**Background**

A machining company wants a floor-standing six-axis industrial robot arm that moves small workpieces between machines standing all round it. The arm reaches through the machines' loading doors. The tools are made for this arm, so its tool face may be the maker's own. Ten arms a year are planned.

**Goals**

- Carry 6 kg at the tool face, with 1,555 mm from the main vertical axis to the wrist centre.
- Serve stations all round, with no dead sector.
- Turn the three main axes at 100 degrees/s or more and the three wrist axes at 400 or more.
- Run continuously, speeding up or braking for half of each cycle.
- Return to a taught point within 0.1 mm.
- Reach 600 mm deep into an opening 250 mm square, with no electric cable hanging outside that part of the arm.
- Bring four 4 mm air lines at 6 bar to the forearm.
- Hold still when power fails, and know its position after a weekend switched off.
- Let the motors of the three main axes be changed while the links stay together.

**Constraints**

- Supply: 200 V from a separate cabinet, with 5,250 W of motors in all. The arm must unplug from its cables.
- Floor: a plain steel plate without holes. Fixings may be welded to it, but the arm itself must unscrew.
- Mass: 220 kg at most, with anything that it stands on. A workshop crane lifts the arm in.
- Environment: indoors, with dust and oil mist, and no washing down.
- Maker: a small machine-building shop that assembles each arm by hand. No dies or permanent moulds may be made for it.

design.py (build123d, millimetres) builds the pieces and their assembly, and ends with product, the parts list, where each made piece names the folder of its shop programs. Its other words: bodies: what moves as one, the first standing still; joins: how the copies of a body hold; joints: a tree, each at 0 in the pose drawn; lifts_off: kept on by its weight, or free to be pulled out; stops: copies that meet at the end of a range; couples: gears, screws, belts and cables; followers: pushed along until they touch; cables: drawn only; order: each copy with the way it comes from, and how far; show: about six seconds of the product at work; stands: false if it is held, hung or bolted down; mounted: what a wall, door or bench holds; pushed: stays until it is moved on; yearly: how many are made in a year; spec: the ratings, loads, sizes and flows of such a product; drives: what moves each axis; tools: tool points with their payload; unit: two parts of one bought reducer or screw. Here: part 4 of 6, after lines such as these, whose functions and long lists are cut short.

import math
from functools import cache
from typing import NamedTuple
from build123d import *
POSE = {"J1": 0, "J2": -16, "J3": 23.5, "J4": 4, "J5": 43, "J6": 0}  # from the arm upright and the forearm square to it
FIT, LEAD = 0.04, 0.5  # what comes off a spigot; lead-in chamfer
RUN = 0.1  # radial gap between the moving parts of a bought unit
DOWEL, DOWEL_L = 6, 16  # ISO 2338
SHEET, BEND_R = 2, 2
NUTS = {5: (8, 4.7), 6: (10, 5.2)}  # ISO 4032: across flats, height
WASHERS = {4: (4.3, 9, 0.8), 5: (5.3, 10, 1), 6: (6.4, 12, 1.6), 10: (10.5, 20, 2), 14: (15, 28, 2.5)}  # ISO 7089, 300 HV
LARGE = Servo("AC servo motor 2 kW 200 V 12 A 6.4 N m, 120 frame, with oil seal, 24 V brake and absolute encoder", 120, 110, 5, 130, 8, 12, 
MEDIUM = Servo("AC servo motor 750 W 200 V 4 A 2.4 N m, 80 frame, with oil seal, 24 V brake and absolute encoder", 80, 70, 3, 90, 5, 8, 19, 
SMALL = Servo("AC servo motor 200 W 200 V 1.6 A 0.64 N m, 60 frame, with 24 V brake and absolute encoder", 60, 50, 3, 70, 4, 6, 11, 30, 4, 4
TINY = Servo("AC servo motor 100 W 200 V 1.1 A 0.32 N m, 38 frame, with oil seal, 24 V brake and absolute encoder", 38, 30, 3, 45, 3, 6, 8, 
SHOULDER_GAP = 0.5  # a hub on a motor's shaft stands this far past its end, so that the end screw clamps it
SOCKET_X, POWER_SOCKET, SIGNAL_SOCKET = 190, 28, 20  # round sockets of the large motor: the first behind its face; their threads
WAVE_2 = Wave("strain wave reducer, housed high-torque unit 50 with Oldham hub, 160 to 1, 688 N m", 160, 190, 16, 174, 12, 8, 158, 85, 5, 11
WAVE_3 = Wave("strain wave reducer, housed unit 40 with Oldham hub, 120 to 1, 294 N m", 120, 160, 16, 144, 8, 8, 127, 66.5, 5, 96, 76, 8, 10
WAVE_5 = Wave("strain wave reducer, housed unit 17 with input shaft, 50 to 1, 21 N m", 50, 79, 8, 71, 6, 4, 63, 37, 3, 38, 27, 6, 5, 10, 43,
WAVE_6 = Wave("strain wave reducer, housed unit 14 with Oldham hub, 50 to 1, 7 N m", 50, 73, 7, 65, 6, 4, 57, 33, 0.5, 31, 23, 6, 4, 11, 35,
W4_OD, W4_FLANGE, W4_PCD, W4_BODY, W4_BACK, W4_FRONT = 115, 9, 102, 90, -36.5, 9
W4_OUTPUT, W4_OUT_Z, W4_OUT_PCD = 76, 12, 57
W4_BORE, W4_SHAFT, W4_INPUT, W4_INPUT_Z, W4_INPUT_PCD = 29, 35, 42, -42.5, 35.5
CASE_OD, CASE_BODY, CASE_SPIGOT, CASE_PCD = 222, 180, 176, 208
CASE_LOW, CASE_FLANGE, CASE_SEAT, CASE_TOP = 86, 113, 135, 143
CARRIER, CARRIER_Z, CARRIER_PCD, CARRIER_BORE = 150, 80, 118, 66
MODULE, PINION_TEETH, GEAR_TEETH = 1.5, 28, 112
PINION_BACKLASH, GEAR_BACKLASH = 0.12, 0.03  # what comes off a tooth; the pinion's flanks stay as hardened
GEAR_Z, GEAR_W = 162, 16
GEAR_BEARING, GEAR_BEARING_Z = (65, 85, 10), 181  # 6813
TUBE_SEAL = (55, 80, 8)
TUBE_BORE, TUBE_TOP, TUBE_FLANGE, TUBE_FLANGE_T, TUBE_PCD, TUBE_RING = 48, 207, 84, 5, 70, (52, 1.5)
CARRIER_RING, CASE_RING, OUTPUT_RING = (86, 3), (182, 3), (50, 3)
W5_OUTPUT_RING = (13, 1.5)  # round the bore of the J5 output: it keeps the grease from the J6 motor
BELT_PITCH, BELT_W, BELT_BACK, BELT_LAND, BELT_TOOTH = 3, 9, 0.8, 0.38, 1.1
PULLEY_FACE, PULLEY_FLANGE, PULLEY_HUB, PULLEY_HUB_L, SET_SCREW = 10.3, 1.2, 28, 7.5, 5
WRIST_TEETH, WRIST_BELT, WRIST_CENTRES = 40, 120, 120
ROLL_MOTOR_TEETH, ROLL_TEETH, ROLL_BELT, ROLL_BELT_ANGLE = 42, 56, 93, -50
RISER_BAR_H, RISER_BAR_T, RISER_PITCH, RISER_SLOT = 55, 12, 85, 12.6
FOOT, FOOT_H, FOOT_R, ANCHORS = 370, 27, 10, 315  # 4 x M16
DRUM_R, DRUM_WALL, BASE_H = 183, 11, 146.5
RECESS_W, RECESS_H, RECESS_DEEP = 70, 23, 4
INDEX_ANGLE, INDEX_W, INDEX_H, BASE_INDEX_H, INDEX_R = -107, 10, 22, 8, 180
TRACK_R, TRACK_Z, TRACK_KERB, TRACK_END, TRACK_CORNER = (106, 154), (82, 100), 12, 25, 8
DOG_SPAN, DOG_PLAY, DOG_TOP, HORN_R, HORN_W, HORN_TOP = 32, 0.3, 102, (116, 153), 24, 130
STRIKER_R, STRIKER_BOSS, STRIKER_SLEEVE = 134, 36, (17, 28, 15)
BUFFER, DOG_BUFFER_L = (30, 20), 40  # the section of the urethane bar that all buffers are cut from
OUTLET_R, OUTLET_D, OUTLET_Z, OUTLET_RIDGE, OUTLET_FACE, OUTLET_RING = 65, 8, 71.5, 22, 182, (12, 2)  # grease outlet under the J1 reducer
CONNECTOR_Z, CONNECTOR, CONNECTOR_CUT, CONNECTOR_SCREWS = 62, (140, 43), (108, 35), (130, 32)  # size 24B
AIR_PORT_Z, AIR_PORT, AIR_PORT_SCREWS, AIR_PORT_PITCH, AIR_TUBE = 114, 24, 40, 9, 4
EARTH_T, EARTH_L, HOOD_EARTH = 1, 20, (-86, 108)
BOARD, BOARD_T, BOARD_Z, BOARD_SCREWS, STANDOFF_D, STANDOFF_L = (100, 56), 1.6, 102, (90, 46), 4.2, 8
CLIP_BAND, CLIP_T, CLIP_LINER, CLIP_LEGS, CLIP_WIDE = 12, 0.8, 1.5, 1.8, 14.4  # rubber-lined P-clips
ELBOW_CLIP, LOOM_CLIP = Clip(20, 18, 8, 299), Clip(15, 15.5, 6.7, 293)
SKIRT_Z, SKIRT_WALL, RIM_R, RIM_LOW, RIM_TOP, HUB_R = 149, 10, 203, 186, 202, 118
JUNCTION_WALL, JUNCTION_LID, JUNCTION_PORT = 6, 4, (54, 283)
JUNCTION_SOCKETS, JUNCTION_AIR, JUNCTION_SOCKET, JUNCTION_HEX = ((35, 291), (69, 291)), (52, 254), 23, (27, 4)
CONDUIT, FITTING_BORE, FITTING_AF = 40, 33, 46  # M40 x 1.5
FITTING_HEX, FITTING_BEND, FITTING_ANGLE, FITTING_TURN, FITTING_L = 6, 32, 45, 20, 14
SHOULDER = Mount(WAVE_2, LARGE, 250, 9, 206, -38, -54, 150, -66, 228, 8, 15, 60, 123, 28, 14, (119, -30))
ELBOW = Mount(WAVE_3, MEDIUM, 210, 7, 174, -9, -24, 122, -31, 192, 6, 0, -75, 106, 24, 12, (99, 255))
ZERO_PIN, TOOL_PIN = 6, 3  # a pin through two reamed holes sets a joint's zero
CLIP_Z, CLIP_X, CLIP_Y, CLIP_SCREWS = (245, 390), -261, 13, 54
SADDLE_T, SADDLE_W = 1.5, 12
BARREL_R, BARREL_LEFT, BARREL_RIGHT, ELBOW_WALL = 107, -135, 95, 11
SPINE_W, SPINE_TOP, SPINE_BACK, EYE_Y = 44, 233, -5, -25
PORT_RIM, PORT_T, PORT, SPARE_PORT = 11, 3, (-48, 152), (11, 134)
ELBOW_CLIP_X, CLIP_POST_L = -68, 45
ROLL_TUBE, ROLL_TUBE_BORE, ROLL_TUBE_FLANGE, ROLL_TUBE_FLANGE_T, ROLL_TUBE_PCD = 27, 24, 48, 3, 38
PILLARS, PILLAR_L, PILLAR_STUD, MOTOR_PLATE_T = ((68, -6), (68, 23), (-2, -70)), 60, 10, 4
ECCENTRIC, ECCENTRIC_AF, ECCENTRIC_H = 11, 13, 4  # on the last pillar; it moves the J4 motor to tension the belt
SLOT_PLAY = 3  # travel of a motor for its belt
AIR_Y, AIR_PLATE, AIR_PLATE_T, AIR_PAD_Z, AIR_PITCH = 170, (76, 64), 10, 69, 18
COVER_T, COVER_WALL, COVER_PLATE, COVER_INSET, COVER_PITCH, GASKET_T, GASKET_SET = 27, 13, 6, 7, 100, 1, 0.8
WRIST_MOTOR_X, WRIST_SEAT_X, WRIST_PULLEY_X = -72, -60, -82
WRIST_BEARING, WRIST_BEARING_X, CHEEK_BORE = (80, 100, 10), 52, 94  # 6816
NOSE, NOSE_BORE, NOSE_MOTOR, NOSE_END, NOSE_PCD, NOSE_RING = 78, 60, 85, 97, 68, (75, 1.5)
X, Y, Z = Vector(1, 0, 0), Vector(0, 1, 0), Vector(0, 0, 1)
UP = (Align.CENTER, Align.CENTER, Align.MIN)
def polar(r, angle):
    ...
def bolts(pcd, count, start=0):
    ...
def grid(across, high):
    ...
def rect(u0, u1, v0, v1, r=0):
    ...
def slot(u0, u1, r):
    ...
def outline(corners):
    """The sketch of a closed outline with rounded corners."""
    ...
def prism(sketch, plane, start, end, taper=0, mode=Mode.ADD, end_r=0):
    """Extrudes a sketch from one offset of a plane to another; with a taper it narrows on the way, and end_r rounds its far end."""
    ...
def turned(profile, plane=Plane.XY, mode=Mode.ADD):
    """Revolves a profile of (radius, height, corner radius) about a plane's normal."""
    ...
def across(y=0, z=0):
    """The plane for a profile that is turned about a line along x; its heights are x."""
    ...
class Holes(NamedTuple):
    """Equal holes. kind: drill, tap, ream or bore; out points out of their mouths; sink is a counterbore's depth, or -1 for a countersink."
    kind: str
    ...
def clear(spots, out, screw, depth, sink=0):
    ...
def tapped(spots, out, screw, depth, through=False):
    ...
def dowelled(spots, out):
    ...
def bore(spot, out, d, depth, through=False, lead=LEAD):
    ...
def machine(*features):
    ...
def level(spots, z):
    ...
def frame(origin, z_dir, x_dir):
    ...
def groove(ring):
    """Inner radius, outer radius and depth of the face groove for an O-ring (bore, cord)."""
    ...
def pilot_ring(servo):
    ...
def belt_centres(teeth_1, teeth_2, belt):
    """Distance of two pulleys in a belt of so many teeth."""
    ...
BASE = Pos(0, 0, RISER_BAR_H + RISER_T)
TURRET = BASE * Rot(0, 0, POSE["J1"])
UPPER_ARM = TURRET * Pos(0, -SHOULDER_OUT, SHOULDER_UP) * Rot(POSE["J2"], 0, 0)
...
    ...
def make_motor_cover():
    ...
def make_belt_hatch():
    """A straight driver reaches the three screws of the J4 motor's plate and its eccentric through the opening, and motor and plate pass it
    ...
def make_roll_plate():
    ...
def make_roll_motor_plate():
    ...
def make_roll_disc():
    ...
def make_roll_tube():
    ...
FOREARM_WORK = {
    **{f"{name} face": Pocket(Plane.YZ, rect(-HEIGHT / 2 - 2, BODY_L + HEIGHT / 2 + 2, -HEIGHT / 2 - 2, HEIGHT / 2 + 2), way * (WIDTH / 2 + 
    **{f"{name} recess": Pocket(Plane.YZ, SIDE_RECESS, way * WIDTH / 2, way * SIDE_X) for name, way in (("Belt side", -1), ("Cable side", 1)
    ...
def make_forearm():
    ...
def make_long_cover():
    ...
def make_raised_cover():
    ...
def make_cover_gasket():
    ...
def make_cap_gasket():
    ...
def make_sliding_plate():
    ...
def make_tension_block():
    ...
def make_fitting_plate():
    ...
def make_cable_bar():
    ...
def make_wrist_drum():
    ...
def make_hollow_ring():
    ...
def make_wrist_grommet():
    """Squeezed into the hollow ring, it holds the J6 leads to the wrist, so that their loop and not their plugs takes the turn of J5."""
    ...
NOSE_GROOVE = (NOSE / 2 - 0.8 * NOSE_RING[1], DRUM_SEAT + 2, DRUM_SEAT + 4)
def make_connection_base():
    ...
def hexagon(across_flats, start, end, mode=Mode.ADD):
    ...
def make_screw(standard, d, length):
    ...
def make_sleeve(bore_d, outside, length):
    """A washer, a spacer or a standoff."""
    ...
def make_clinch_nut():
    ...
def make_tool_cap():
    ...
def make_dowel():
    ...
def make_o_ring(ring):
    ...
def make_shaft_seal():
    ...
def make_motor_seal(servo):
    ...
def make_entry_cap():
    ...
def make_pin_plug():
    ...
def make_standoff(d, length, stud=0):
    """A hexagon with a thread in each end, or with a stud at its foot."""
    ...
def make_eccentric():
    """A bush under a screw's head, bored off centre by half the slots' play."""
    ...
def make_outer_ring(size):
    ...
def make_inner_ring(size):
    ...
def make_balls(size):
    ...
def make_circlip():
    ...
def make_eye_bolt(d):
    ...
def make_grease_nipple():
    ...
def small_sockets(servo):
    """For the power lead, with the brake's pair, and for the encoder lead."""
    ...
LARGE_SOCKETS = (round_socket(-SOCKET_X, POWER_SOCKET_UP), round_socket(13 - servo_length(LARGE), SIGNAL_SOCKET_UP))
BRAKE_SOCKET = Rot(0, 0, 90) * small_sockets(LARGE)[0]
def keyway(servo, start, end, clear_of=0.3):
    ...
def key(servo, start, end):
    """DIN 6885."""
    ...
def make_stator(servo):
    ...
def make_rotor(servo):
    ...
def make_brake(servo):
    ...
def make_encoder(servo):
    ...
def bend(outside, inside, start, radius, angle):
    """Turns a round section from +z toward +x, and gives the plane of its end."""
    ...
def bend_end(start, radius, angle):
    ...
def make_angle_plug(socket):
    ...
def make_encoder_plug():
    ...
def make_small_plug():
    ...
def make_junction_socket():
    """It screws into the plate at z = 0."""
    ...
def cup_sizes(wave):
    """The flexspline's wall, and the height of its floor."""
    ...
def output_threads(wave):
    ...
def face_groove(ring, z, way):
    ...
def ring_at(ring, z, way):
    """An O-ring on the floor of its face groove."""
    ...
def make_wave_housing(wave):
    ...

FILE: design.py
def make_wave_output(wave):
    wall, floor = cup_sizes(wave)
    cup, output = wave.cup / 2, (wave.output - FIT) / 2
    with BuildPart() as flexspline:
        turned([(cup - wall, 0), (cup, 0), (cup, floor + wall), (output, floor + wall), (output, wave.length - 0.3), (output - 0.3, wave.length), (wave.bore / 2, wave.length), (wave.bore / 2, floor), (cup - wall, floor)])
        machine(output_threads(wave))
        if wave in (WAVE_2, WAVE_3):
            face_groove(OUTPUT_RING, wave.length, -1)
            machine(dowelled(output_dowel(wave), Z))
        if wave == WAVE_5:
            face_groove(W5_OUTPUT_RING, wave.length, -1)
        if wave == WAVE_6:  # it clocks the tool, and J6 is at zero when it points at a flat of the connection base
            machine(Holes("ream", output_dowel(wave), Z, TOOL_PIN, 2 * TOOL_PIN))
    return flexspline.part


def make_wave_generator(wave, servo, motor_z):
    """Keyed to the motor's shaft; the motor's face lies at motor_z."""
    # hub, Oldham coupling and cam are drawn as one
    start, end, hub = motor_z + servo.pilot_h + SHOULDER_GAP, motor_z + servo.shaft_l + SHOULDER_GAP, 0.85 * servo.shaft
    cam, top = wave.cup / 2 - cup_sizes(wave)[0] - RUN, min(0.16 * wave.cup, end - 1)
    with BuildPart() as generator:
        turned([(0, start), (hub, start), (hub, 1), (cam, 1), (cam, top), (hub, top), (hub, end), (0, end)])
        machine(bore((0, 0, start), -Z, servo.shaft, end - start, True))
        keyway(servo, start, end)
    return generator.part


def make_wave_input():
    r, cam, end = (SMALL.shaft - FIT / 2) / 2, WAVE_5.cup / 2 - cup_sizes(WAVE_5)[0] - RUN, WRIST_PULLEY_X - PULLEY_L - J5_UNIT.position.X
    with BuildPart() as shaft:
        turned([(0, end), (r - LEAD, end), (r, end + LEAD), (r, RUN - 3), (r + 3, RUN - 3), (r + 3, 1), (cam, 1), (cam, 8), (r, 8), (r, cup_sizes(WAVE_5)[1] - RUN), (0, cup_sizes(WAVE_5)[1] - RUN)])
        key(SMALL, end + 2, end + PULLEY_L - 2)
    return shaft.part


W4_CUP, W4_FLOOR = 66, -2
W4_THREADS = (ROLL_DISC_HOLES.tapped(8), ROLL_PULLEY_HOLES.tapped(8))


def make_hollow_housing():
    body, output = (W4_BODY - FIT) / 2, W4_OUTPUT / 2 + RUN
    with BuildPart() as housing:
        turned([(W4_INPUT / 2 + RUN, W4_BACK), (body, W4_BACK, 2), (body, -W4_FLANGE), (W4_OD / 2, -W4_FLANGE), (W4_OD / 2, 0), (body, 0), (body, W4_FRONT - LEAD), (body - LEAD, W4_FRONT), (output, W4_FRONT),
                (output, 4 + RUN), (output + 3, 4 + RUN), (output + 3, W4_FLOOR - RUN), (W4_CUP / 2 + RUN, W4_FLOOR - RUN), (W4_CUP / 2 + RUN, W4_BACK + 6), (W4_INPUT / 2 + RUN, W4_BACK + 6)])
        machine(W4_HOLES)
    return housing.part


def make_hollow_output():
    output, cup = (W4_OUTPUT - FIT) / 2, W4_CUP / 2
    with BuildPart() as flexspline:
        turned([(cup - 1, W4_BACK + 8), (cup, W4_BACK + 8), (cup, W4_FLOOR), (output + 3, W4_FLOOR), (output + 3, 4), (output, 4), (output, W4_OUT_Z), (W4_SHAFT / 2 + RUN, W4_OUT_Z), (W4_SHAFT / 2 + RUN, W4_FLOOR), (cup - 1, W4_FLOOR)])
        machine(W4_THREADS[0])
    return flexspline.part


def make_hollow_input():
    flange, cam, low = (W4_INPUT - FIT) / 2, W4_CUP / 2 - 1 - RUN, W4_BACK + 6 + RUN
    with BuildPart() as generator:
        turned([(W4_BORE / 2, W4_INPUT_Z), (flange, W4_INPUT_Z), (flange, low), (cam - 4, low), (cam - 4, low + 3), (cam, low + 3), (cam, low + 13), (W4_SHAFT / 2, low + 13), (W4_SHAFT / 2, W4_OUT_Z - 1), (W4_BORE / 2, W4_OUT_Z - 1)])
        machine(W4_THREADS[1])
    return generator.part


CARRIER_THREADS = CARRIER_HOLES.tapped(22)


def carrier_profile(gap):
    """Its outside, which the case's two angular bearings run on."""
    r = (CARRIER - FIT) / 2 + gap
    return [(r, CASE_LOW + 10 - gap), (r + 8, CASE_LOW + 10 - gap), (r + 8, CASE_SEAT - 4 + gap), (r, CASE_SEAT - 4 + gap), (r, CASE_TOP)]


def make_cycloid_case():
    spigot = (CASE_SPIGOT - FIT) / 2
    with BuildPart() as case:
        turned([(spigot - 1, CASE_TOP), (spigot, CASE_TOP - 1), (spigot, CASE_SEAT), (CASE_OD / 2, CASE_SEAT), (CASE_OD / 2, CASE_FLANGE), (CASE_BODY / 2, CASE_FLANGE), (CASE_BODY / 2, CASE_LOW, 2),
                ((CARRIER - FIT) / 2 + RUN, CASE_LOW), *carrier_profile(RUN)])
        face_groove(CASE_RING, CASE_SEAT, -1)
        machine(CASE_HOLES)
    return case.part


def make_cycloid_carrier():
    r, hole = (CARRIER - FIT) / 2, CARRIER_BORE / 2
    with BuildPart() as carrier:
        turned([(TUBE_R + 1, CARRIER_Z), (r - LEAD, CARRIER_Z), (r, CARRIER_Z + LEAD), *carrier_profile(0), (hole, CASE_TOP), (hole, CASE_FLANGE), (TUBE_R + 1, CASE_FLANGE)])
        face_groove(CARRIER_RING, CARRIER_Z, 1)
        with Locations((OUTLET_R, 0, 0)):
            add(revolve(Plane.XZ * outline(rect(0, groove(OUTLET_RING)[1], CARRIER_Z, CARRIER_Z + groove(OUTLET_RING)[2])), Axis.Z, mode=Mode.PRIVATE), mode=Mode.SUBTRACT)
        machine(CARRIER_THREADS, dowelled(CARRIER_DOWEL, -Z), Holes("drill", [(OUTLET_R, 0, CASE_TOP)], Z, OUTLET_D, CASE_TOP - CARRIER_Z, True))
    return carrier.part


def make_centre_gear():
    hub, seat, top = CARRIER_BORE / 2 - RUN, GEAR_BEARING[0] / 2 + 0.005, GEAR_BEARING_Z + GEAR_BEARING[2] - 1
    with BuildPart() as gear:
        prism(gear_sketch(GEAR_TEETH, GEAR_BACKLASH), Plane.XY, GEAR_Z, GEAR_Z + GEAR_W)
        turned([(0, CASE_FLANGE + RUN), (hub, CASE_FLANGE + RUN), (hub, GEAR_Z), (seat + 2.5, GEAR_Z), (seat + 2.5, GEAR_BEARING_Z), (seat, GEAR_BEARING_Z), (seat, top - LEAD), (seat - LEAD, top), (0, top)])
        machine(bore((0, 0, top), Z, TUBE_SEAL[0] + 2, top - CASE_FLANGE, True))
    return gear.part


# ---------------------------------------------------------------- Bought: belts and pulleys
PULLEY_RIM = PULLEY_FACE + 2 * PULLEY_FLANGE
PULLEY_L, BELT_MID = PULLEY_HUB_L + PULLEY_RIM, PULLEY_HUB_L + PULLEY_RIM / 2
SET_SCREWS = [frame((*polar(PULLEY_HUB / 2, angle), PULLEY_HUB_L / 2), (*polar(1, angle), 0), Z) for angle in (135, 225)]
SET_THREADS = [tapped([(0, 0, 0)], Z, SET_SCREW, (PULLEY_HUB - SMALL.shaft) / 2 + 1, True).placed(place) for place in SET_SCREWS]


def pitch_r(teeth):
    return teeth * BELT_PITCH / (2 * math.pi)


def pulley_rim(teeth, start):
    """The grooved rim between its two flanges."""
    r, deep = pitch_r(teeth) - BELT_LAND, BELT_TOOTH + 0.2
    with BuildSketch() as section:
        Circle(r)
        with PolarLocations(r, teeth):
            add(outline([(0.3, 1.05), (-deep, 0.9, 0.8), (-deep, -0.9, 0.8), (0.3, -1.05)]), mode=Mode.SUBTRACT)
    prism(section.sketch, Plane.XY, start + PULLEY_FLANGE, start + PULLEY_RIM - PULLEY_FLANGE)
    for z in (start, start + PULLEY_RIM - PULLEY_FLANGE):
        turned(rect(0, r + 2.3, z, z + PULLEY_FLANGE))


@cache
def make_pulley(teeth):
    with BuildPart() as pulley:
        pulley_rim(teeth, PULLEY_HUB_L)
        Cylinder(PULLEY_HUB / 2, PULLEY_HUB_L, align=UP)
        machine(bore((0, 0, 0), -Z, SMALL.shaft, PULLEY_L, True), *SET_THREADS)
        keyway(SMALL, 0, PULLEY_L)
    return pulley.part


@cache
def make_set_screws():
    # a pulley's two set screws, drawn as one piece
    seat = (SMALL.shaft - FIT / 2 - PULLEY_HUB) / 2
    with BuildPart() as screw:
        turned([(0, seat), (SET_SCREW / 2 - 0.6, seat), (SET_SCREW / 2, seat + 0.6), (SET_SCREW / 2, seat + 8), (0, seat + 8)])
        hexagon(SET_SCREW / 2, seat + 8, seat + 5, Mode.SUBTRACT)
    with BuildPart() as pair:
        with Locations(*SET_SCREWS):
            add(screw.part)
    return pair.part


def make_hollow_pulley():
    with BuildPart() as pulley:
        pulley_rim(ROLL_TEETH, ROLL_PULLEY_Z)
        top = ROLL_PULLEY_Z + PULLEY_RIM
        machine(bore((0, 0, top), Z, W4_INPUT, top - W4_INPUT_Z), bore((0, 0, top), Z, ROLL_TUBE + 1, PULLEY_RIM, True), ROLL_PULLEY_HOLES)
    return pulley.part


class Belt(NamedTuple):
    """The reducer's pulley turns about z, and the motor's lies along +x."""
    driven: int
    driver: int
    teeth: int

    def centres(self):
        return belt_centres(*self)

    def runs(self):
        """The slant and the length of a straight run."""
        slant = math.asin((pitch_r(self.driven) - pitch_r(self.driver)) / self.centres())
        return slant, self.centres() * math.cos(slant)

    def point(self, s, out=0):
        """The point that lies s along the belt, clockwise from the top of the reducer's pulley, and so far outside its pitch line."""
        (slant, run), r1, r2 = self.runs(), pitch_r(self.driven), pitch_r(self.driver)
        wrap = r2 * (math.pi - 2 * slant)
        if s < run:
            return (r1 + out) * math.sin(slant) + s * math.cos(slant), (r1 + out) * math.cos(slant) - s * math.sin(slant)
        if s < run + wrap:
            u, v = polar(r2 + out, math.degrees(math.pi / 2 - slant - (s - run) / r2))
            return self.centres() + u, v
        if s < 2 * run + wrap:
            u, v = self.point(2 * run + wrap - s - 1e-9, out)
            return u, -v
        return polar(r1 + out, math.degrees(slant - math.pi / 2 - (s - 2 * run - wrap) / r1))

    def pulleys(self):
        """Both pulleys' places, each with a groove under a tooth of the belt."""
        first = math.ceil(self.runs()[1] / BELT_PITCH)
        teeth = [(0, self.point((self.teeth - 0.5) * BELT_PITCH)), (self.centres(), self.point((first + 0.5) * BELT_PITCH))]
        return [Pos(x, 0) * Rot(0, 0, math.degrees(math.atan2(v, u - x))) for x, (u, v) in teeth]


BELT_4, BELT_5 = Belt(ROLL_TEETH, ROLL_MOTOR_TEETH, ROLL_BELT), Belt(WRIST_TEETH, WRIST_TEETH, WRIST_BELT)


def make_belt(belt):
    tooth = ((-1, 0), (-0.55, BELT_TOOTH - 0.15), (0.55, BELT_TOOTH - 0.15), (1, 0))
    top_1, top_2 = belt.point(0, BELT_BACK), belt.point(belt.runs()[1], BELT_BACK)
    with BuildPart() as loop:
        with BuildSketch():
            with BuildLine():
                Line(top_1, top_2)
                ThreePointArc(top_2, (belt.centres() + pitch_r(belt.driver) + BELT_BACK, 0), (top_2[0], -top_2[1]))
                Line((top_2[0], -top_2[1]), (top_1[0], -top_1[1]))
                ThreePointArc((top_1[0], -top_1[1]), (-pitch_r(belt.driven) - BELT_BACK, 0), top_1)
            make_face()
            Polygon(*[belt.point((k + 0.5) * BELT_PITCH + along, -BELT_LAND - deep) for k in range(belt.teeth) for along, deep in tooth][::-1], align=None, mode=Mode.SUBTRACT)
        extrude(amount=BELT_W / 2, both=True)
    return loop.part


# ---------------------------------------------------------------- Bought: connectors, fittings and clips
CONNECTOR_BODY, CONNECTOR_H, CONNECTOR_DEEP = 120, 28, 18


def make_connector():
    long, wide, end = CONNECTOR[0] / 2, CONNECTOR[1] / 2, CONNECTOR_BODY / 2
    with BuildPart() as housing:
        prism(outline(rect(-long, long, -wide, wide, 5)), Plane.XY, 0, CONNECTOR_HOLES.depth)
        prism(outline(rect(-end, end, -wide, wide, 4)), Plane.XY, 0, CONNECTOR_H)
        for side in (-1, 1):  # the two locking levers
            with BuildPart():
                prism(outline([(side * u, v, 3) for u, v in ((32, 10), (46, 10), (end - 1, CONNECTOR_H + 18), (end - 12, CONNECTOR_H + 18))]), Plane.XZ, -wide - 2, wide + 2)
                prism(outline(rect(-long, long, 0, CONNECTOR_H + 14)), Plane.XZ, 0.5 - wide, wide - 0.5, mode=Mode.SUBTRACT)
        prism(outline(rect(1 - CONNECTOR_CUT[0] / 2, CONNECTOR_CUT[0] / 2 - 1, 1 - CONNECTOR_CUT[1] / 2, CONNECTOR_CUT[1] / 2 - 1, 2)), Plane.XY, 0, CONNECTOR_H, mode=Mode.SUBTRACT)
        machine(CONNECTOR_HOLES)
    return housing.part


def make_connector_insert():
    with BuildPart() as insert:
        prism(outline(rect(1 - CONNECTOR_CUT[0] / 2, CONNECTOR_CUT[0] / 2 - 1, 1 - CONNECTOR_CUT[1] / 2, CONNECTOR_CUT[1] / 2 - 1, 2)), Plane.XY, -CONNECTOR_DEEP, CONNECTOR_H - 2)
        with BuildSketch(Plane.XY.offset(CONNECTOR_H - 2)):
            with GridLocations(16, 0, 6, 1):  # five power modules and one signal module
                RectangleRounded(13, 27, 1)
        extrude(amount=-12, mode=Mode.SUBTRACT)
    return insert.part


@cache
def make_air_port():
    with BuildPart() as port:
        prism(outline(slot(-AIR_PORT_SCREWS / 2 + 9, AIR_PORT_SCREWS / 2 - 9, 15)), Plane.XY, 0, AIR_PORT_HOLES.depth)
        turned(rect(0, AIR_PORT / 2 - 0.2, -CONNECTOR_DEEP, 16))
        machine(AIR_PORT_HOLES, Holes("drill", level(grid(AIR_PORT_PITCH, AIR_PORT_PITCH), 16), Z, AIR_TUBE + 0.2, 16 + CONNECTOR_DEEP, True))
    return port.part


def make_earth_terminal():
    with BuildPart() as terminal:
        prism(outline(slot(0, 8, 4.5)), Plane.XY, 0, EARTH_T)
        turned(rect(0, 3, 9, EARTH_L), across(0, 3))
        machine(clear([(0, 0, EARTH_T)], Z, 5, EARTH_T))
    return terminal.part


FITTING_THREAD = 12
ELBOW_MOUTH = bend_end(FITTING_HEX, FITTING_BEND, FITTING_ANGLE)
STRAIGHT_MOUTH = Pos(0, 0, FITTING_HEX)


def make_conduit_fitting(angle):
    inside, socket = FITTING_BORE / 2, CONDUIT / 2 + 0.2
    with BuildPart() as fitting:
        hexagon(FITTING_AF, 0, FITTING_HEX)
        turned(rect(0, CONDUIT / 2, -FITTING_THREAD, 0))
        turned(rect(0, inside, -FITTING_THREAD, FITTING_HEX), mode=Mode.SUBTRACT)
        mouth = bend(CONDUIT + 2, FITTING_BORE, FITTING_HEX, FITTING_BEND, angle) if angle else Plane(STRAIGHT_MOUTH)
        turned([(inside, 0), (socket + 2, 0), (socket + 2, FITTING_L), (socket, FITTING_L), (socket, 2), (inside, 2)], mouth)
    return fitting.part


@cache
def make_locknut():
    with BuildPart() as nut:
        hexagon(FITTING_AF + 2, 0, -6)
        turned(rect(0, CONDUIT / 2, -6, 0), mode=Mode.SUBTRACT)
    return nut.part


def make_nut(d):
    flats, high = NUTS[d]
    with BuildPart() as nut:
        hexagon(flats, 0, high)
        turned(rect(0, d / 2, 0, high), mode=Mode.SUBTRACT)
    return nut.part


def make_clip_band(clip):
    r, knee, upper, end = clip.height() - CLIP_T / 2, CLIP_LINER + CLIP_T / 2, CLIP_LEGS - CLIP_T / 2, clip.screw_x + CLIP_BAND / 2
    fall = math.degrees(math.asin((clip.height() - upper - knee) / (r + knee)))
    knee_x = polar(r + knee, fall)[0]
    with BuildPart() as band:
        with BuildLine(Plane.XZ) as path:
            Line((end, CLIP_T / 2), (0, CLIP_T / 2))
            CenterArc((0, clip.height()), r, -90, -270 - fall)
            CenterArc((knee_x, upper + knee), knee, 180 - fall, 90 + fall)
            Line((knee_x, upper), (end, upper))
        with BuildSketch(Plane((end, 0, CLIP_T / 2), x_dir=Y, z_dir=-X)):
            Rectangle(CLIP_BAND, CLIP_T)
        sweep(path=path.line)
        machine(clip_hole(clip)._replace(d=WASHERS[5][0]))
        fillet(band.edges().filter_by(Axis.Z).group_by(Axis.X)[-1], 0.4 * CLIP_BAND)
    return band.part


def make_clip_liner(clip):
    """A channel that grips the band's edges; the screw presses its lips flat on the face below."""
    with BuildPart() as liner:
        with BuildSketch(Plane.YZ) as channel:
            add(outline(rect(-CLIP_WIDE / 2, CLIP_WIDE / 2, -CLIP_T, CLIP_T + CLIP_LINER)))
            add(outline(rect(-CLIP_BAND / 2 - 0.05, CLIP_BAND / 2 + 0.05, -0.05, CLIP_T + 0.05)), mode=Mode.SUBTRACT)
            add(outline(rect(2 - CLIP_BAND / 2, CLIP_BAND / 2 - 2, -1, 0)), mode=Mode.SUBTRACT)
        extrude(amount=clip.run)
        revolve(channel.sketch, Axis((0, 0, clip.height()), Y), clip.arc)
        split(bisect_by=Plane.XY)
    return liner.part


@cache
def make_saddle(d, screws):
    r, t, end = d / 2, SADDLE_T, screws / 2 + 5
    with BuildPart() as saddle:
        section = [(end, 0), (end, t), (r + t, t), (r + t, d + t, r + t), (-r - t, d + t, r + t), (-r - t, t), (-end, t), (-end, 0), (-r, 0), (-r, d, r), (r, d, r), (r, 0)]
        prism(outline(section), Plane.XZ, -SADDLE_W / 2, SADDLE_W / 2)
        machine(clear(level(bolts(screws, 2), t), Z, 4, t))
    return saddle.part


AIR_FITTING_H, AIR_ELBOW_H, AIR_ELBOW_L = 16.7, 12, 18.5


def air_stud(across_flats):
    hexagon(across_flats, 0, 4)
    turned([(0, -4), (2, -4), (2.5, -3.5), (2.5, 0), (0, 0)])


@cache
def make_air_fitting():
    with BuildPart() as fitting:
        air_stud(10)
        turned([(0, 4), (4.9, 4), (4.9, 14.5), (3, 14.5), (3, 15.6), (4, 15.6), (4, AIR_FITTING_H), (0, AIR_FITTING_H)])
        turned([(0, -4), (1.25, -4), (1.25, 1.7), (AIR_TUBE / 2 + 0.1, 1.7), (AIR_TUBE / 2 + 0.1, AIR_FITTING_H), (0, AIR_FITTING_H)], mode=Mode.SUBTRACT)
    return fitting.part


@cache
def make_air_elbow():
    with BuildPart() as elbow:
        air_stud(8)
        turned(rect(0, 5, 4, AIR_ELBOW_H - 6))
        mouth = bend(10, 0, AIR_ELBOW_H - 6, 6, 90)
        turned(rect(0, 5, 0, AIR_ELBOW_L - 8.2), mouth)
        turned(rect(0, 1.25, -4, AIR_ELBOW_H + 1), mode=Mode.SUBTRACT)
        turned([(0, 0), (AIR_TUBE / 2 + 0.1, 0), (AIR_TUBE / 2 + 0.1, AIR_ELBOW_L - 7), (3, AIR_ELBOW_L - 7), (3, AIR_ELBOW_L), (0, AIR_ELBOW_L)], across(0, AIR_ELBOW_H), Mode.SUBTRACT)
    return elbow.part


@cache
def make_air_collar():
    start = AIR_ELBOW_L - 7
    with BuildPart() as collar:
        turned([(AIR_TUBE / 2 + 0.1, start), (3, start), (3, AIR_ELBOW_L - 1.6), (5, AIR_ELBOW_L - 1.6), (5, AIR_ELBOW_L), (AIR_TUBE / 2 + 0.1, AIR_ELBOW_L)], across(0, AIR_ELBOW_H))
    return collar.part


# ---------------------------------------------------------------- Where everything sits
def at(place, *point):
    return (place * Pos(*point)).position


def way(place, direction):
    return at(place, direction) - place.position


def keyed(place, pulley):
    """A shaft's place, turned so that its key lies in the pulley's keyway."""
    return frame(place.position, way(place, Z), way(pulley, X))


RISER_BARS = [Rot(0, 0, turn) * Pos(0, k * RISER_PITCH, RISER_BAR_H / 2) * Rot(roll, 0, 0) * Pos(0, 0, -RISER_BAR_T / 2) for turn, roll in ((0, -90), (90, 90)) for k in (-1, 0, 1)]
BOARD_AT, CONNECTOR_AT, AIR_PORT_AT = (BASE * place for place in (BOARD_ON_BOX, CONNECTOR_ON_HOOD, AIR_PORT_ON_HOOD))
SHOULDER_CUP, ELBOW_CUP = TURRET * J2_MOUNT, HOUSING * J3_MOUNT
ROLL, DISC, NOSE_ON = HOUSING * J4_PLATE, FORK * J4_DISC, WRIST * J6_NOSE
MOTORS = {1: (LARGE, TURRET * J1_MOTOR, "turret"), 2: (LARGE, TURRET * J2_MOTOR, "turret"), 3: (MEDIUM, HOUSING * J3_MOTOR, "elbow"),
          4: (SMALL, ROLL * J4_MOTOR, "elbow"), 5: (SMALL, FORK * J5_MOTOR, "forearm"), 6: (TINY, NOSE_ON * J6_MOTOR, "wrist")}
M1, M2, M3, M4, M5, M6 = (place for servo, place, body in MOTORS.values())
U2, U3, U5, U6 = TURRET * J2_UNIT, HOUSING * J3_UNIT, FORK * J5_UNIT, NOSE_ON * J6_UNIT
OUT_2, OUT_3, OUT_5 = UPPER_ARM * J2_OUTPUT, UPPER_ARM * J3_OUTPUT, WRIST * J5_UNIT
MOTOR_Z = {2: SHOULDER.back - SHOULDER.seat, 3: ELBOW.back - ELBOW.seat, 6: NOSE_MOTOR - NOSE_END}  # the motor's face, on its reducer
ROLL_BELT_ON = ROLL * Pos(0, 0, ROLL_PULLEY_Z - PULLEY_HUB_L) * Rot(0, 0, ROLL_BELT_ANGLE)
WRIST_BELT_ON = FORK * frame((WRIST_PULLEY_X, 0, 0), -X, Y)
J4_INPUT = ROLL * Rot(0, 0, ROLL_BELT_ANGLE) * BELT_4.pulleys()[0]
J4_PULLEY, J5_PULLEYS = ROLL_BELT_ON * BELT_4.pulleys()[1], [WRIST_BELT_ON * place for place in BELT_5.pulleys()]
END_WASHERS = {6: (6.6, 28, 3), 3: (3.2, 10, 1)}
SHAFT_ENDS = {k: MOTORS[k][1] * Pos(0, 0, MOTORS[k][0].shaft_l + SHOULDER_GAP) for k in (1, 2, 3, 6)}
POWER_PLUGS = [place * LARGE_SOCKETS[0] * Rot(0, 0, 180) for place in (M1, M2)]
ENCODER_PLUGS = [M1 * LARGE_SOCKETS[1], M2 * LARGE_SOCKETS[1]]
BRAKE_PLUGS = [place * BRAKE_SOCKET for place in (M1, M2)]
SMALL_PLUGS = {kind: {k: MOTORS[k][1] * small_sockets(MOTORS[k][0])[which] for k in (3, 4, 5, 6)} for which, kind in enumerate(("power", "encoder"))}
SOCKETS_ON_PLATE = [TURRET * frame(spot, X, Z) for spot in SOCKET_THREADS.spots]
JUNCTION_PLUGS = [place * Pos(0, 0, JUNCTION_HEX[1]) for place in SOCKETS_ON_PLATE]
SEALS = {k: place * Pos(0, 0, servo.pilot_h - 1 - servo.seal[2]) for k, (servo, place, body) in MOTORS.items() if servo.seal}
DOG_BUFFERS = [BASE * Rot(0, 0, 180 + side * (DOG_SPAN / 2 + DOG_SWING)) * frame((sum(TRACK_R) / 2, 0, TRACK_Z[0] + BUFFER[1] / 2), Y * side, X) for side in (1, -1)]
ELBOW_CLIP_AT, LOOM_CLIP_AT = HOUSING * CLIP_ON_POST, FORK * LOOM_ON_BAR
ECCENTRIC_AT = ROLL * Pos(PILLAR_HOLES.spots[2]) * Rot(180, 0, 0) * Rot(0, 0, 90 - ROLL_BELT_ANGLE) * Pos(SLOT_PLAY / 2, 0, 0)
GEAR_SEAT, RING_SEAT_ON = TURRET * Pos(0, 0, GEAR_BEARING_Z), Pos(WRIST_BEARING_X, 0, 0) * Rot(0, 90, 0)
EARTHS = [frame(EARTH_HOLE.spots[0], Y, -Z), frame(Vector(HOOD_EARTH_HOLE.spots[0]) - Y * SHEET, -Y, -Z)]  # on bare metal, masked when it is coated
AIR_ELBOWS = [FORK * frame(spot, Z, -Y) for spot in AIR_THREADS.spots]
AIR_FITTINGS = [FORK * frame((x, y, AIR_PAD_Z), -Z, Y) for x, y, z in AIR_THREADS.spots]
COVERS = [FORK * side for side in COVER_SIDES]
NIPPLES, VENTS = zip(*([place * mouth for mouth in ports.mouths()] for place, ports in ((TURRET, GREASE_PORTS), (SHOULDER_CUP, grease_ports(SHOULDER)), (ELBOW_CUP, grease_ports(ELBOW)))))
BONDED_SEAL, OUTLET_SEAL, COPPER_RING = (6.7, 11, 1), (12.7, 18, 1.5), (4.2, 7, 1)
CLINCH_NUTS = [BASE * mouth * Rot(180, 0, 0) for holes in BOX_NUTS + HOOD_NUTS for mouth in holes.mouths(SHEET)]


class Screws(NamedTuple):
    """A set of equal screws: the body that they go with, and the frames in which their holes are drawn."""
    body: str
    frames: list
    holes: Holes
    length: int
    standard: str = "ISO4762"
    under: float = 0
    finish: str = "blackened steel"

    def seats(self, lift=0):
        return [place * mouth for place in self.frames for mouth in self.holes.mouths(max(self.holes.sink, 0) - lift)]


def end_screw(k, length):
    d = MOTORS[k][0].end_screw
    return Screws(f"J{k} rotor", [SHAFT_ENDS[k]], clear([(0, 0, 0)], Z, d, 0), length, under=END_WASHERS[d][2])


def vent_screw(body, k):
    return Screws(body, [VENTS[k]], clear([(0, 0, 0)], Z, 6, 0), 12, under=BONDED_SEAL[2])


BRIGHT = {"finish": "zinc steel"}
SCREWS = {  # the blackened socket cap screws and the stop screws are of class 12.9; all are set with threadlocker, which also seals the threads that run through
    "Anchor screw": Screws("base", [BASE], ANCHOR_HOLES, 60),  # their ends hang below the riser's plate
    "Carrier screw": Screws("base", [BASE], CARRIER_HOLES, 35),
    "Cable tube screw": Screws("base", [BASE], TUBE_HOLES, 12),
    "Outlet screw": Screws("base", [BASE], OUTLET_THREAD, 12, under=OUTLET_SEAL[2], **BRIGHT),  # out while the J1 grease is changed
    "Box screw": Screws("base", [BASE], BOX_HOLES, 10, **BRIGHT),
    "Earth screw": Screws("base", [BASE], EARTH_HOLE, 10, under=EARTH_T, **BRIGHT),
    "Hood earth screw": Screws("base", [BASE], HOOD_EARTH_HOLE, 10, **BRIGHT),
    "Board screw": Screws("base", [BOARD_AT], BOARD_HOLES, 8, **BRIGHT),
    "Lid screw": Screws("base", [BASE], LID_HOLES, 8, "ISO7380"),
    "Hood screw": Screws("base", [BASE], HOOD_HOLES, 8, "ISO7380"),
    "Connector screw": Screws("base", [CONNECTOR_AT], CONNECTOR_HOLES, 10, **BRIGHT),
    "Air port screw": Screws("base", [AIR_PORT_AT], AIR_PORT_HOLES, 10, **BRIGHT),
    "Case screw": Screws("turret", [TURRET], CASE_HOLES, 40),
    "J1 vent screw": vent_screw("turret", 0),
    "Striker screw": Screws("turret", [TURRET], STRIKER_THREAD, 45, under=STRIKER_SLEEVE[2]),
    "Tower screw": Screws("turret", [TURRET], TOWER_HOLES, 8),
    "Junction plate screw": Screws("turret", [TURRET], JUNCTION_PLATE_HOLES, 12),
    "Junction air screw": Screws("turret", [TURRET * AIR_PORT_ON_PLATE], AIR_PORT_HOLES, 10, **BRIGHT),
    "J1 motor screw": Screws("turret", [M1], motor_holes(LARGE), 25),
    "J1 end screw": end_screw(1, 16),
    "Junction box screw": Screws("turret", [TURRET], JUNCTION_HOLES, 40),
    "Shoulder mount screw": Screws("turret", [SHOULDER_CUP], mount_holes(SHOULDER), 25, "ISO10642"),
    "J2 stop screw": Screws("turret", [SHOULDER_CUP], stop_hole(SHOULDER), 30, **BRIGHT),
    "J2 reducer screw": Screws("turret", [U2], wave_holes(WAVE_2), 30),

    "J2 flange screw": Screws("turret", [SHOULDER_CUP], motor_flange_holes(SHOULDER), 25),
    "J2 vent screw": vent_screw("turret", 1),
    "J2 motor screw": Screws("turret", [M2], motor_holes(LARGE), 25),
    "J2 end screw": end_screw(2, 16),
    "Lower hub screw": Screws("upper arm", [UPPER_ARM], LOW_HUB_HOLES, 50, under=WASHERS[WAVE_2.out_screw][2]),
    "Upper hub screw": Screws("upper arm", [UPPER_ARM], TOP_HUB_HOLES, 60, under=WASHERS[WAVE_3.out_screw][2]),
    "Clip screw": Screws("upper arm", [UPPER_ARM * place for place in CLIPS_ON_ARM], CLIP_HOLES, 10, "ISO7380"),
    "Guard screw": Screws("upper arm", [UPPER_ARM], GUARD_HOLES, 10, "ISO7380", **BRIGHT),
    "Elbow mount screw": Screws("elbow", [ELBOW_CUP], mount_holes(ELBOW), 20, "ISO10642"),
    "J3 stop screw": Screws("elbow", [ELBOW_CUP], stop_hole(ELBOW), 25, **BRIGHT),
    "J3 reducer screw": Screws("elbow", [U3], wave_holes(WAVE_3), 30),
    "J3 flange screw": Screws("elbow", [ELBOW_CUP], motor_flange_holes(ELBOW), 20),
    "J3 vent screw": vent_screw("elbow", 2),
    "J3 motor screw": Screws("elbow", [M3], motor_holes(MEDIUM), 16),
    "J3 end screw": end_screw(3, 16),
    "Motor cover screw": Screws("elbow", [HOUSING], MOTOR_COVER_HOLES, 10, "ISO7380", **BRIGHT),
    "Hatch screw": Screws("elbow", [HOUSING], HATCH_HOLES, 10, "ISO7380", **BRIGHT),
    "Conduit plate screw": Screws("elbow", [HOUSING], PORT_HOLES, 10, "ISO7380", **BRIGHT),
    "Blanking screw": Screws("elbow", [HOUSING], SPARE_HOLE, 12, under=BONDED_SEAL[2]),
    "Roll plate screw": Screws("elbow", [ROLL], ROLL_PLATE_HOLES, 25, "ISO10642", **BRIGHT),
    "J4 stop screw": Screws("elbow", [ROLL], ROLL_STOP, 12),
    "J4 reducer screw": Screws("elbow", [ROLL], W4_HOLES, 16),
    "Pillar screw": Screws("elbow", [ROLL], PILLAR_HOLES._replace(spots=PILLAR_HOLES.spots[:2]), 16, under=WASHERS[6][2]),
    "Eccentric screw": Screws("elbow", [ROLL], PILLAR_HOLES._replace(spots=PILLAR_HOLES.spots[2:]), 20, under=ECCENTRIC_H),
    "Post screw": Screws("elbow", [HOUSING], POST_HOLE, 20, "ISO10642", **BRIGHT),
    "Elbow clip screw": Screws("elbow", [ELBOW_CLIP_AT], clip_hole(ELBOW_CLIP), 10, "ISO7380"),
    "J4 motor screw": Screws("elbow", [M4], motor_holes(SMALL), 10),
    "Pulley screw": Screws("J4 input", [J4_INPUT], ROLL_PULLEY_HOLES, 12),
    "Roll disc screw": Screws("forearm", [DISC], ROLL_DISC_HOLES, 16),
    "Roll tube screw": Screws("forearm", [DISC], ROLL_TUBE_HOLES, 8),
    "Flange screw": Screws("forearm", [DISC], FLANGE_HOLES, 50),
    "J5 reducer screw": Screws("forearm", [U5], W5_HOLES, 20),
    "J5 motor screw": Screws("forearm", [M5], motor_holes(SMALL), 12),
    "Slide screw": Screws("forearm", [FORK], SLIDE_HOLES, 16, under=WASHERS[4][2]),
    "Block screw": Screws("forearm", [FORK], TENSION_HOLES, 35),
    "Tension bolt": Screws("forearm", [FORK], TENSION_BOLT, 35),
    "Fitting plate screw": Screws("forearm", [FORK], AIR_HOLES, 20),
    "Bar screw": Screws("forearm", [FORK], BAR_HOLES, 16, "ISO10642", **BRIGHT),
    "Loom screw": Screws("forearm", [LOOM_CLIP_AT], clip_hole(LOOM_CLIP), 8, "ISO7380"),
    **{f"{side} cover screw": Screws("forearm", [place], COVER_HOLES, 30, **BRIGHT) for side, place in zip(("Belt", "Cable"), COVERS)},
    **{f"{side} cap screw": Screws("forearm", [place], CAP_HOLES, 16) for side, place in zip(("Belt", "Cable"), COVERS)},
    "Drum screw": Screws("wrist", [WRIST], DRUM_HOLES, 12),
    "Ring screw": Screws("wrist", [WRIST], RING_HOLES, 12),
    "Nose screw": Screws("wrist", [NOSE_ON], NOSE_HOLES, 60, under=COPPER_RING[2]),
    "J6 motor screw": Screws("wrist", [M6], motor_holes(TINY), 12),
    "J6 reducer screw": Screws("wrist", [U6], wave_holes(WAVE_6), 14),
    "J6 end screw": end_screw(6, 8),
}
DOWELS = [BASE * Pos(CARRIER_DOWEL[0]), OUT_2 * Pos(output_dowel(WAVE_2)[0]), OUT_3 * Pos(output_dowel(WAVE_3)[0]), *(ROLL * Pos(spot) for spot in ROLL_PLATE_DOWELS), DISC * Pos(FLANGE_DOWEL[0])]


def screws(name):
    these = SCREWS[name]
    return [seat * make_screw(these.standard, these.holes.screw, these.length) for seat in these.seats(these.under)]


if __name__ == "__main__":
    assembly = Compound(children=[
        BASE * make_base(),  # Base-1
        BASE * make_riser_plate(),  # Riser plate-1
        *[place * make_riser_bar() for place in RISER_BARS],  # Riser bar
        BASE * make_cable_tube(),  # Cable tube-1
        BASE * Pos(0, 0, sum(TUBE_GROOVE[1:]) / 2) * make_o_ring(TUBE_RING),  # Tube O-ring-1
        BASE * frame((0, RECESS_DEEP - FOOT / 2, RECESS_H / 2), -Y, X) * make_rating_plate(),  # Rating plate-1
        BASE * INDEX * frame((INDEX_R, 0, BASE_H - BASE_INDEX_H / 2), X, Y) * make_base_index_plate(),  # Base index plate-1
        BASE * make_stop_dog(),  # Stop dog-1
        *[place * make_dog_buffer() for place in DOG_BUFFERS],  # Dog buffer
        SCREWS["Outlet screw"].seats()[0] * make_sleeve(*OUTLET_SEAL),  # Outlet seal-1
        BASE * Pos(OUTLET_R, 0, 0) * ring_at(OUTLET_RING, CARRIER_Z, 1) * make_o_ring(OUTLET_RING),  # Outlet O-ring-1
        BASE * make_connector_box(),  # Connector box-1
        BASE * make_connector_hood(),  # Connector hood-1
        BASE * make_box_lid(),  # Box lid-1
        *[BASE * mouth * make_entry_cap() for mouth in SPARE_ENTRIES.mouths()],  # Entry cap
        BASE * make_cable_grommet(),  # Cable grommet-1
        *[place * make_clinch_nut() for place in CLINCH_NUTS],  # Clinch nut
        *[BASE * frame((x, FOOT / 2, z), Y, X) * make_sleeve(3, STANDOFF_D, STANDOFF_L) for x, y, z in STANDOFF_HOLES.spots],  # Standoff
        BOARD_AT * make_battery_board(),  # Battery board-1
        *[BASE * place * make_earth_terminal() for place in EARTHS],  # Earth terminal
        BASE * EARTHS[1] * Pos(0, 0, EARTH_T) * make_nut(5),  # Earth nut-1
        CONNECTOR_AT * make_connector(),  # Connector housing-1
        CONNECTOR_AT * make_connector_insert(),  # Connector insert-1
        *[place * make_air_port() for place in (AIR_PORT_AT, TURRET * AIR_PORT_ON_PLATE)],  # Air port
        BASE * make_cycloid_carrier(),  # J1 reducer carrier-1
        TURRET * make_cycloid_case(),  # J1 reducer case-1
        TURRET * Rot(0, 0, 180 / GEAR_TEETH) * make_centre_gear(),  # J1 centre gear-1
        BASE * ring_at(CARRIER_RING, CARRIER_Z, 1) * make_o_ring(CARRIER_RING),  # Carrier O-ring-1
        TURRET * ring_at(CASE_RING, CASE_SEAT, -1) * make_o_ring(CASE_RING),  # Case O-ring-1
        TURRET * make_turret(),  # Turret-1
        TURRET * INDEX * frame((INDEX_R, 0, SKIRT_Z + INDEX_H / 2), X, Y) * make_index_plate(),  # Index plate-1
        TURRET * frame((0, 0, SEAL_TOP), -Z, X) * make_shaft_seal(),  # Shaft seal-1
        GEAR_SEAT * make_outer_ring(GEAR_BEARING),  # Gear bearing outer ring-1
        GEAR_SEAT * make_balls(GEAR_BEARING),  # Gear bearing balls-1
        GEAR_SEAT * make_inner_ring(GEAR_BEARING),  # Gear bearing inner ring-1
        *[place * make_grease_nipple() for place in NIPPLES],  # Grease nipple
        *[place * make_sleeve(*BONDED_SEAL) for place in (*VENTS, *SCREWS["Blanking screw"].seats())],  # Bonded seal
        SCREWS["Striker screw"].seats()[0] * make_sleeve(*STRIKER_SLEEVE),  # Striker sleeve-1
        *[TURRET * Pos(spot) * Rot(0, 0, 90) * make_eye_bolt(LIFT_THREADS.screw) for spot in LIFT_THREADS.spots],  # Lifting eye
        TURRET * make_cable_tower(),  # Cable tower-1
        TURRET * make_tower_grommet(),  # Tower grommet-1
        TURRET * make_tower_ring(),  # Tower ring-1
        TURRET * make_junction_plate(),  # Junction plate-1
        *[place * make_junction_socket() for place in SOCKETS_ON_PLATE],  # Junction socket
        *[place * make_angle_plug(JUNCTION_SOCKET) for place in JUNCTION_PLUGS],  # Junction plug
        *[place * ring_at(pilot_ring(LARGE), 0, 1) * make_o_ring(pilot_ring(LARGE)) for place in (M1, M2)],  # Large motor O-ring
        *[place * make_stator(LARGE) for place in (M1, M2)],  # Large motor stator
        *[place * make_rotor(LARGE) for place in (M1, M2)],  # Large motor rotor
        *[place * make_brake(LARGE) for place in (M1, M2)],  # Large motor brake
        *[place * make_encoder(LARGE) for place in (M1, M2)],  # Large motor encoder
        *[SEALS[k] * make_motor_seal(LARGE) for k in (1, 2)],  # Large motor seal
        *[place * make_angle_plug(POWER_SOCKET) for place in POWER_PLUGS],  # Power plug
        *[place * make_encoder_plug() for place in ENCODER_PLUGS],  # Encoder plug
        *[place * make_small_plug() for place in BRAKE_PLUGS],  # Brake plug
        *[place * make_small_plug() for place in SMALL_PLUGS["power"].values()],  # Small power plug
        *[place * make_small_plug() for place in SMALL_PLUGS["encoder"].values()],  # Small encoder plug
        SHAFT_ENDS[1] * Rot(180, 0, 0) * make_pinion(),  # Pinion-1
        *[SHAFT_ENDS[k] * make_sleeve(*END_WASHERS[6]) for k in (1, 2, 3)],  # End washer
        TURRET * make_junction_box(),  # Junction box-1
        TURRET * FITTING_ON_BOX * make_conduit_fitting(FITTING_ANGLE),  # Conduit elbow-1
        TURRET * FITTING_ON_BOX * Pos(0, 0, -JUNCTION_LID) * make_locknut(),  # Locknut-1
        SHOULDER_CUP * make_shoulder_mount(),  # Shoulder mount-1
        SHOULDER_CUP * make_shoulder_motor_flange(),  # Shoulder motor flange-1
        SHOULDER_CUP * ring_at(SHOULDER.ring(), SHOULDER.rear, 1) * make_o_ring(SHOULDER.ring()),  # Shoulder flange O-ring-1
        U2 * make_wave_housing(WAVE_2),  # J2 reducer housing-1
        OUT_2 * make_wave_output(WAVE_2),  # J2 flexspline-1
        M2 * Pos(0, 0, -MOTOR_Z[2]) * make_wave_generator(WAVE_2, LARGE, MOTOR_Z[2]),  # J2 wave generator-1
        U2 * ring_at(WAVE_2.ring, 0, 1) * make_o_ring(WAVE_2.ring),  # J2 O-ring-1
        *[place * ring_at(OUTPUT_RING, wave.length, -1) * make_o_ring(OUTPUT_RING) for place, wave in ((OUT_2, WAVE_2), (OUT_3, WAVE_3))],  # Output O-ring
        UPPER_ARM * make_upper_arm(),  # Upper arm-1
        *[UPPER_ARM * place * make_lug_buffer() for place in LUG_BUFFERS],  # Lug buffer
        *[seat * make_sleeve(*WASHERS[WAVE_2.out_screw]) for seat in SCREWS["Lower hub screw"].seats()],  # Lower hub washer
        *[seat * make_sleeve(*WASHERS[WAVE_3.out_screw]) for seat in SCREWS["Upper hub screw"].seats()],  # Upper hub washer
        *[UPPER_ARM * place * make_saddle(CONDUIT, CLIP_SCREWS) for place in CLIPS_ON_ARM],  # Conduit clip
        UPPER_ARM * make_conduit_guard(),  # Conduit guard-1
        HOUSING * make_elbow_housing(),  # Elbow housing-1
        ELBOW_CUP * make_elbow_mount(),  # Elbow mount-1
        ELBOW_CUP * make_elbow_motor_flange(),  # Elbow motor flange-1
        ELBOW_CUP * ring_at(ELBOW.ring(), ELBOW.rear, 1) * make_o_ring(ELBOW.ring()),  # Elbow flange O-ring-1
        M3 * ring_at(pilot_ring(MEDIUM), 0, 1) * make_o_ring(pilot_ring(MEDIUM)),  # Medium motor O-ring-1
        U3 * make_wave_housing(WAVE_3),  # J3 reducer housing-1
        OUT_3 * make_wave_output(WAVE_3),  # J3 flexspline-1
        M3 * Pos(0, 0, -MOTOR_Z[3]) * make_wave_generator(WAVE_3, MEDIUM, MOTOR_Z[3]),  # J3 wave generator-1
        U3 * ring_at(WAVE_3.ring, 0, 1) * make_o_ring(WAVE_3.ring),  # J3 O-ring-1
        M3 * make_stator(MEDIUM),  # Medium motor stator-1
        M3 * make_rotor(MEDIUM),  # Medium motor rotor-1
        M3 * make_brake(MEDIUM),  # Medium motor brake-1
        M3 * make_encoder(MEDIUM),  # Medium motor encoder-1
        SEALS[3] * make_motor_seal(MEDIUM),  # Medium motor seal-1
        HOUSING * make_motor_cover(),  # Motor cover-1
        HOUSING * make_belt_hatch(),  # Belt hatch-1
        HOUSING * make_conduit_plate(),  # Conduit plate-1
        HOUSING * FITTING_ON_PLATE * make_conduit_fitting(0),  # Conduit fitting-1
        HOUSING * FITTING_ON_PLATE * Pos(0, 0, -PORT_T) * make_locknut(),  # Locknut-2
        HOUSING * frame((BARREL_LEFT, *SPARE_PORT), X, Y) * make_nut(6),  # Blanking nut-1
        HOUSING * Pos(0, EYE_Y, SPINE_TOP) * make_eye_bolt(8),  # Eye bolt-1
        ELBOW_CLIP_AT * Pos(ELBOW_CLIP.screw_x, 0, -CLIP_POST_L) * make_standoff(5, CLIP_POST_L),  # Clip post-1
        ELBOW_CLIP_AT * make_clip_band(ELBOW_CLIP),  # Elbow clip band-1
        ELBOW_CLIP_AT * make_clip_liner(ELBOW_CLIP),  # Elbow clip liner-1
        ROLL * make_roll_plate(),  # Roll plate-1
        ROLL * make_hollow_housing(),  # J4 reducer housing-1
        DISC * make_hollow_output(),  # J4 flexspline-1
        J4_INPUT * make_hollow_input(),  # J4 wave generator-1
        J4_INPUT * make_hollow_pulley(),  # Hollow pulley-1
        *[ROLL * frame((u, v, 0), -Z, X) * make_standoff(PILLAR_HOLES.screw, PILLAR_L, PILLAR_STUD) for u, v in PILLARS],  # Pillar
        *[seat * make_sleeve(*WASHERS[6]) for seat in SCREWS["Pillar screw"].seats()],  # Pillar washer
        ECCENTRIC_AT * make_eccentric(),  # Eccentric-1
        ROLL * make_roll_motor_plate(),  # Roll motor plate-1
        *[place * make_stator(SMALL) for place in (M4, M5)],  # Small motor stator
        *[keyed(*pair) * make_rotor(SMALL) for pair in ((M4, J4_PULLEY), (M5, J5_PULLEYS[1]))],  # Small motor rotor
        *[place * make_brake(SMALL) for place in (M4, M5)],  # Small motor brake
        *[place * make_encoder(SMALL) for place in (M4, M5)],  # Small motor encoder
        J4_PULLEY * make_pulley(ROLL_MOTOR_TEETH),  # Roll pulley-1
        J4_PULLEY * make_set_screws(),  # Roll pulley set screws-1
        ROLL_BELT_ON * Pos(0, 0, BELT_MID) * make_belt(BELT_4),  # Roll belt-1
        DISC * make_roll_disc(),  # Roll disc-1
        DISC * make_roll_tube(),  # Roll tube-1
        FORK * make_forearm(),  # Forearm-1
        *[place * make_cover_gasket() for place in COVERS],  # Cover gasket
        *[place * make_long_cover() for place in COVERS],  # Long cover
        *[place * Pos(0, 0, COVER_T) * make_cap_gasket() for place in COVERS],  # Cap gasket
        *[place * make_raised_cover() for place in COVERS],  # Raised cover
        FORK * make_sliding_plate(),  # Sliding plate-1
        *[seat * make_sleeve(*WASHERS[4]) for seat in SCREWS["Slide screw"].seats()],  # Slide washer
        FORK * make_tension_block(),  # Tension block-1
        *[place * make_pulley(WRIST_TEETH) for place in J5_PULLEYS],  # Wrist pulley
        *[place * make_set_screws() for place in J5_PULLEYS],  # Wrist pulley set screws
        WRIST_BELT_ON * Pos(0, 0, BELT_MID) * make_belt(BELT_5),  # Wrist belt-1
        FORK * make_fitting_plate(),  # Fitting plate-1
        *[place * make_air_elbow() for place in AIR_ELBOWS],  # Air elbow
        *[place * make_air_collar() for place in AIR_ELBOWS],  # Air elbow collar
        *[place * make_air_fitting() for place in AIR_FITTINGS],  # Air fitting
        FORK * make_cable_bar(),  # Cable bar-1
        LOOM_CLIP_AT * make_clip_band(LOOM_CLIP),  # Loom clip band-1
        LOOM_CLIP_AT * make_clip_liner(LOOM_CLIP),  # Loom clip liner-1
        FORK * FOREARM_WORK["Zero hole"].mouths()[0] * make_pin_plug(),  # Pin hole plug-1
        U5 * make_wave_housing(WAVE_5),  # J5 reducer housing-1
        OUT_5 * make_wave_output(WAVE_5),  # J5 flexspline-1
        OUT_5 * ring_at(W5_OUTPUT_RING, WAVE_5.length, -1) * make_o_ring(W5_OUTPUT_RING),  # J5 O-ring-1
        keyed(U5, J5_PULLEYS[0]) * make_wave_input(),  # J5 wave generator-1
        WRIST * make_wrist_drum(),  # Wrist drum-1
        WRIST * make_hollow_ring(),  # Hollow ring-1
        WRIST * make_wrist_grommet(),  # Wrist grommet-1
        FORK * RING_SEAT_ON * make_outer_ring(WRIST_BEARING),  # Wrist bearing outer ring-1
        FORK * RING_SEAT_ON * make_balls(WRIST_BEARING),  # Wrist bearing balls-1
        WRIST * RING_SEAT_ON * make_inner_ring(WRIST_BEARING),  # Wrist bearing inner ring-1
        WRIST * RING_SEAT_ON * Pos(0, 0, WRIST_BEARING[2]) * make_circlip(),  # Circlip-1
        NOSE_ON * make_connection_base(),  # Connection base-1
        NOSE_ON * Pos(0, 0, sum(NOSE_GROOVE[1:]) / 2) * make_o_ring(NOSE_RING),  # Wrist O-ring-1
        *[seat * make_sleeve(*COPPER_RING) for seat in SCREWS["Nose screw"].seats()],  # Copper ring
        M6 * ring_at(pilot_ring(TINY), 0, 1) * make_o_ring(pilot_ring(TINY)),  # Wrist motor O-ring-1
        M6 * make_stator(TINY),  # Wrist motor stator-1
        M6 * make_rotor(TINY),  # Wrist motor rotor-1
        M6 * make_brake(TINY),  # Wrist motor brake-1
        M6 * make_encoder(TINY),  # Wrist motor encoder-1
        SEALS[6] * make_motor_seal(TINY),  # Wrist motor seal-1
        U6 * make_wave_housing(WAVE_6),  # J6 reducer housing-1
        U6 * Rot(0, 0, POSE["J6"]) * make_wave_output(WAVE_6),  # Tool flange-1
        U6 * Pos(0, 0, cup_sizes(WAVE_6)[1]) * make_tool_cap(),  # Tool cap-1
        M6 * Pos(0, 0, -MOTOR_Z[6]) * make_wave_generator(WAVE_6, TINY, MOTOR_Z[6]),  # J6 wave generator-1
        U6 * ring_at(WAVE_6.ring, 0, 1) * make_o_ring(WAVE_6.ring),  # J6 O-ring-1
        SHAFT_ENDS[6] * make_sleeve(*END_WASHERS[3]),  # Small end washer-1
        *[place * Pos(0, 0, -DOWEL_L / 2) * make_dowel() for place in DOWELS],  # Dowel
        *screws("Anchor screw"),  # Anchor screw
        *screws("Carrier screw"),  # Carrier screw
        *screws("Cable tube screw"),  # Cable tube screw
        *screws("Outlet screw"),  # Outlet screw
        *screws("Box screw"),  # Box screw
        *screws("Earth screw"),  # Earth screw
        *screws("Hood earth screw"),  # Hood earth screw
        *screws("Board screw"),  # Board screw
        *screws("Lid screw"),  # Lid screw
        *screws("Hood screw"),  # Hood screw
        *screws("Connector screw"),  # Connector screw
        *screws("Air port screw"),  # Air port screw
        *screws("Case screw"),  # Case screw
        *screws("J1 vent screw"),  # J1 vent screw
        *screws("Striker screw"),  # Striker screw
        *screws("Tower screw"),  # Tower screw
        *screws("Junction plate screw"),  # Junction plate screw
        *screws("Junction air screw"),  # Junction air screw
        *screws("J1 motor screw"),  # J1 motor screw
        *screws("J1 end screw"),  # J1 end screw
        *screws("Junction box screw"),  # Junction box screw
        *screws("Shoulder mount screw"),  # Shoulder mount screw
        *screws("J2 stop screw"),  # J2 stop screw
        *screws("J2 reducer screw"),  # J2 reducer screw
        *screws("J2 flange screw"),  # J2 flange screw
        *screws("J2 vent screw"),  # J2 vent screw
        *screws("J2 motor screw"),  # J2 motor screw
        *screws("J2 end screw"),  # J2 end screw
        *screws("Lower hub screw"),  # Lower hub screw
        *screws("Upper hub screw"),  # Upper hub screw
        *screws("Clip screw"),  # Clip screw
        *screws("Guard screw"),  # Guard screw
        *screws("Elbow mount screw"),  # Elbow mount screw
        *screws("J3 stop screw"),  # J3 stop screw
        *screws("J3 reducer screw"),  # J3 reducer screw
        *screws("J3 flange screw"),  # J3 flange screw
        *screws("J3 vent screw"),  # J3 vent screw
        *screws("J3 motor screw"),  # J3 motor screw
        *screws("J3 end screw"),  # J3 end screw
        *screws("Motor cover screw"),  # Motor cover screw
        *screws("Hatch screw"),  # Hatch screw
        *screws("Conduit plate screw"),  # Conduit plate screw
        *screws("Blanking screw"),  # Blanking screw
        *screws("Roll plate screw"),  # Roll plate screw
        *screws("J4 stop screw"),  # J4 stop screw
        *screws("J4 reducer screw"),  # J4 reducer screw
        *screws("Pillar screw"),  # Pillar screw

        *screws("Eccentric screw"),  # Eccentric screw
        *screws("Post screw"),  # Post screw
        *screws("Elbow clip screw"),  # Elbow clip screw
        *screws("J4 motor screw"),  # J4 motor screw
        *screws("Pulley screw"),  # Pulley screw
        *screws("Roll disc screw"),  # Roll disc screw
        *screws("Roll tube screw"),  # Roll tube screw
        *screws("Flange screw"),  # Flange screw
        *screws("J5 reducer screw"),  # J5 reducer screw
        *screws("J5 motor screw"),  # J5 motor screw
        *screws("Slide screw"),  # Slide screw
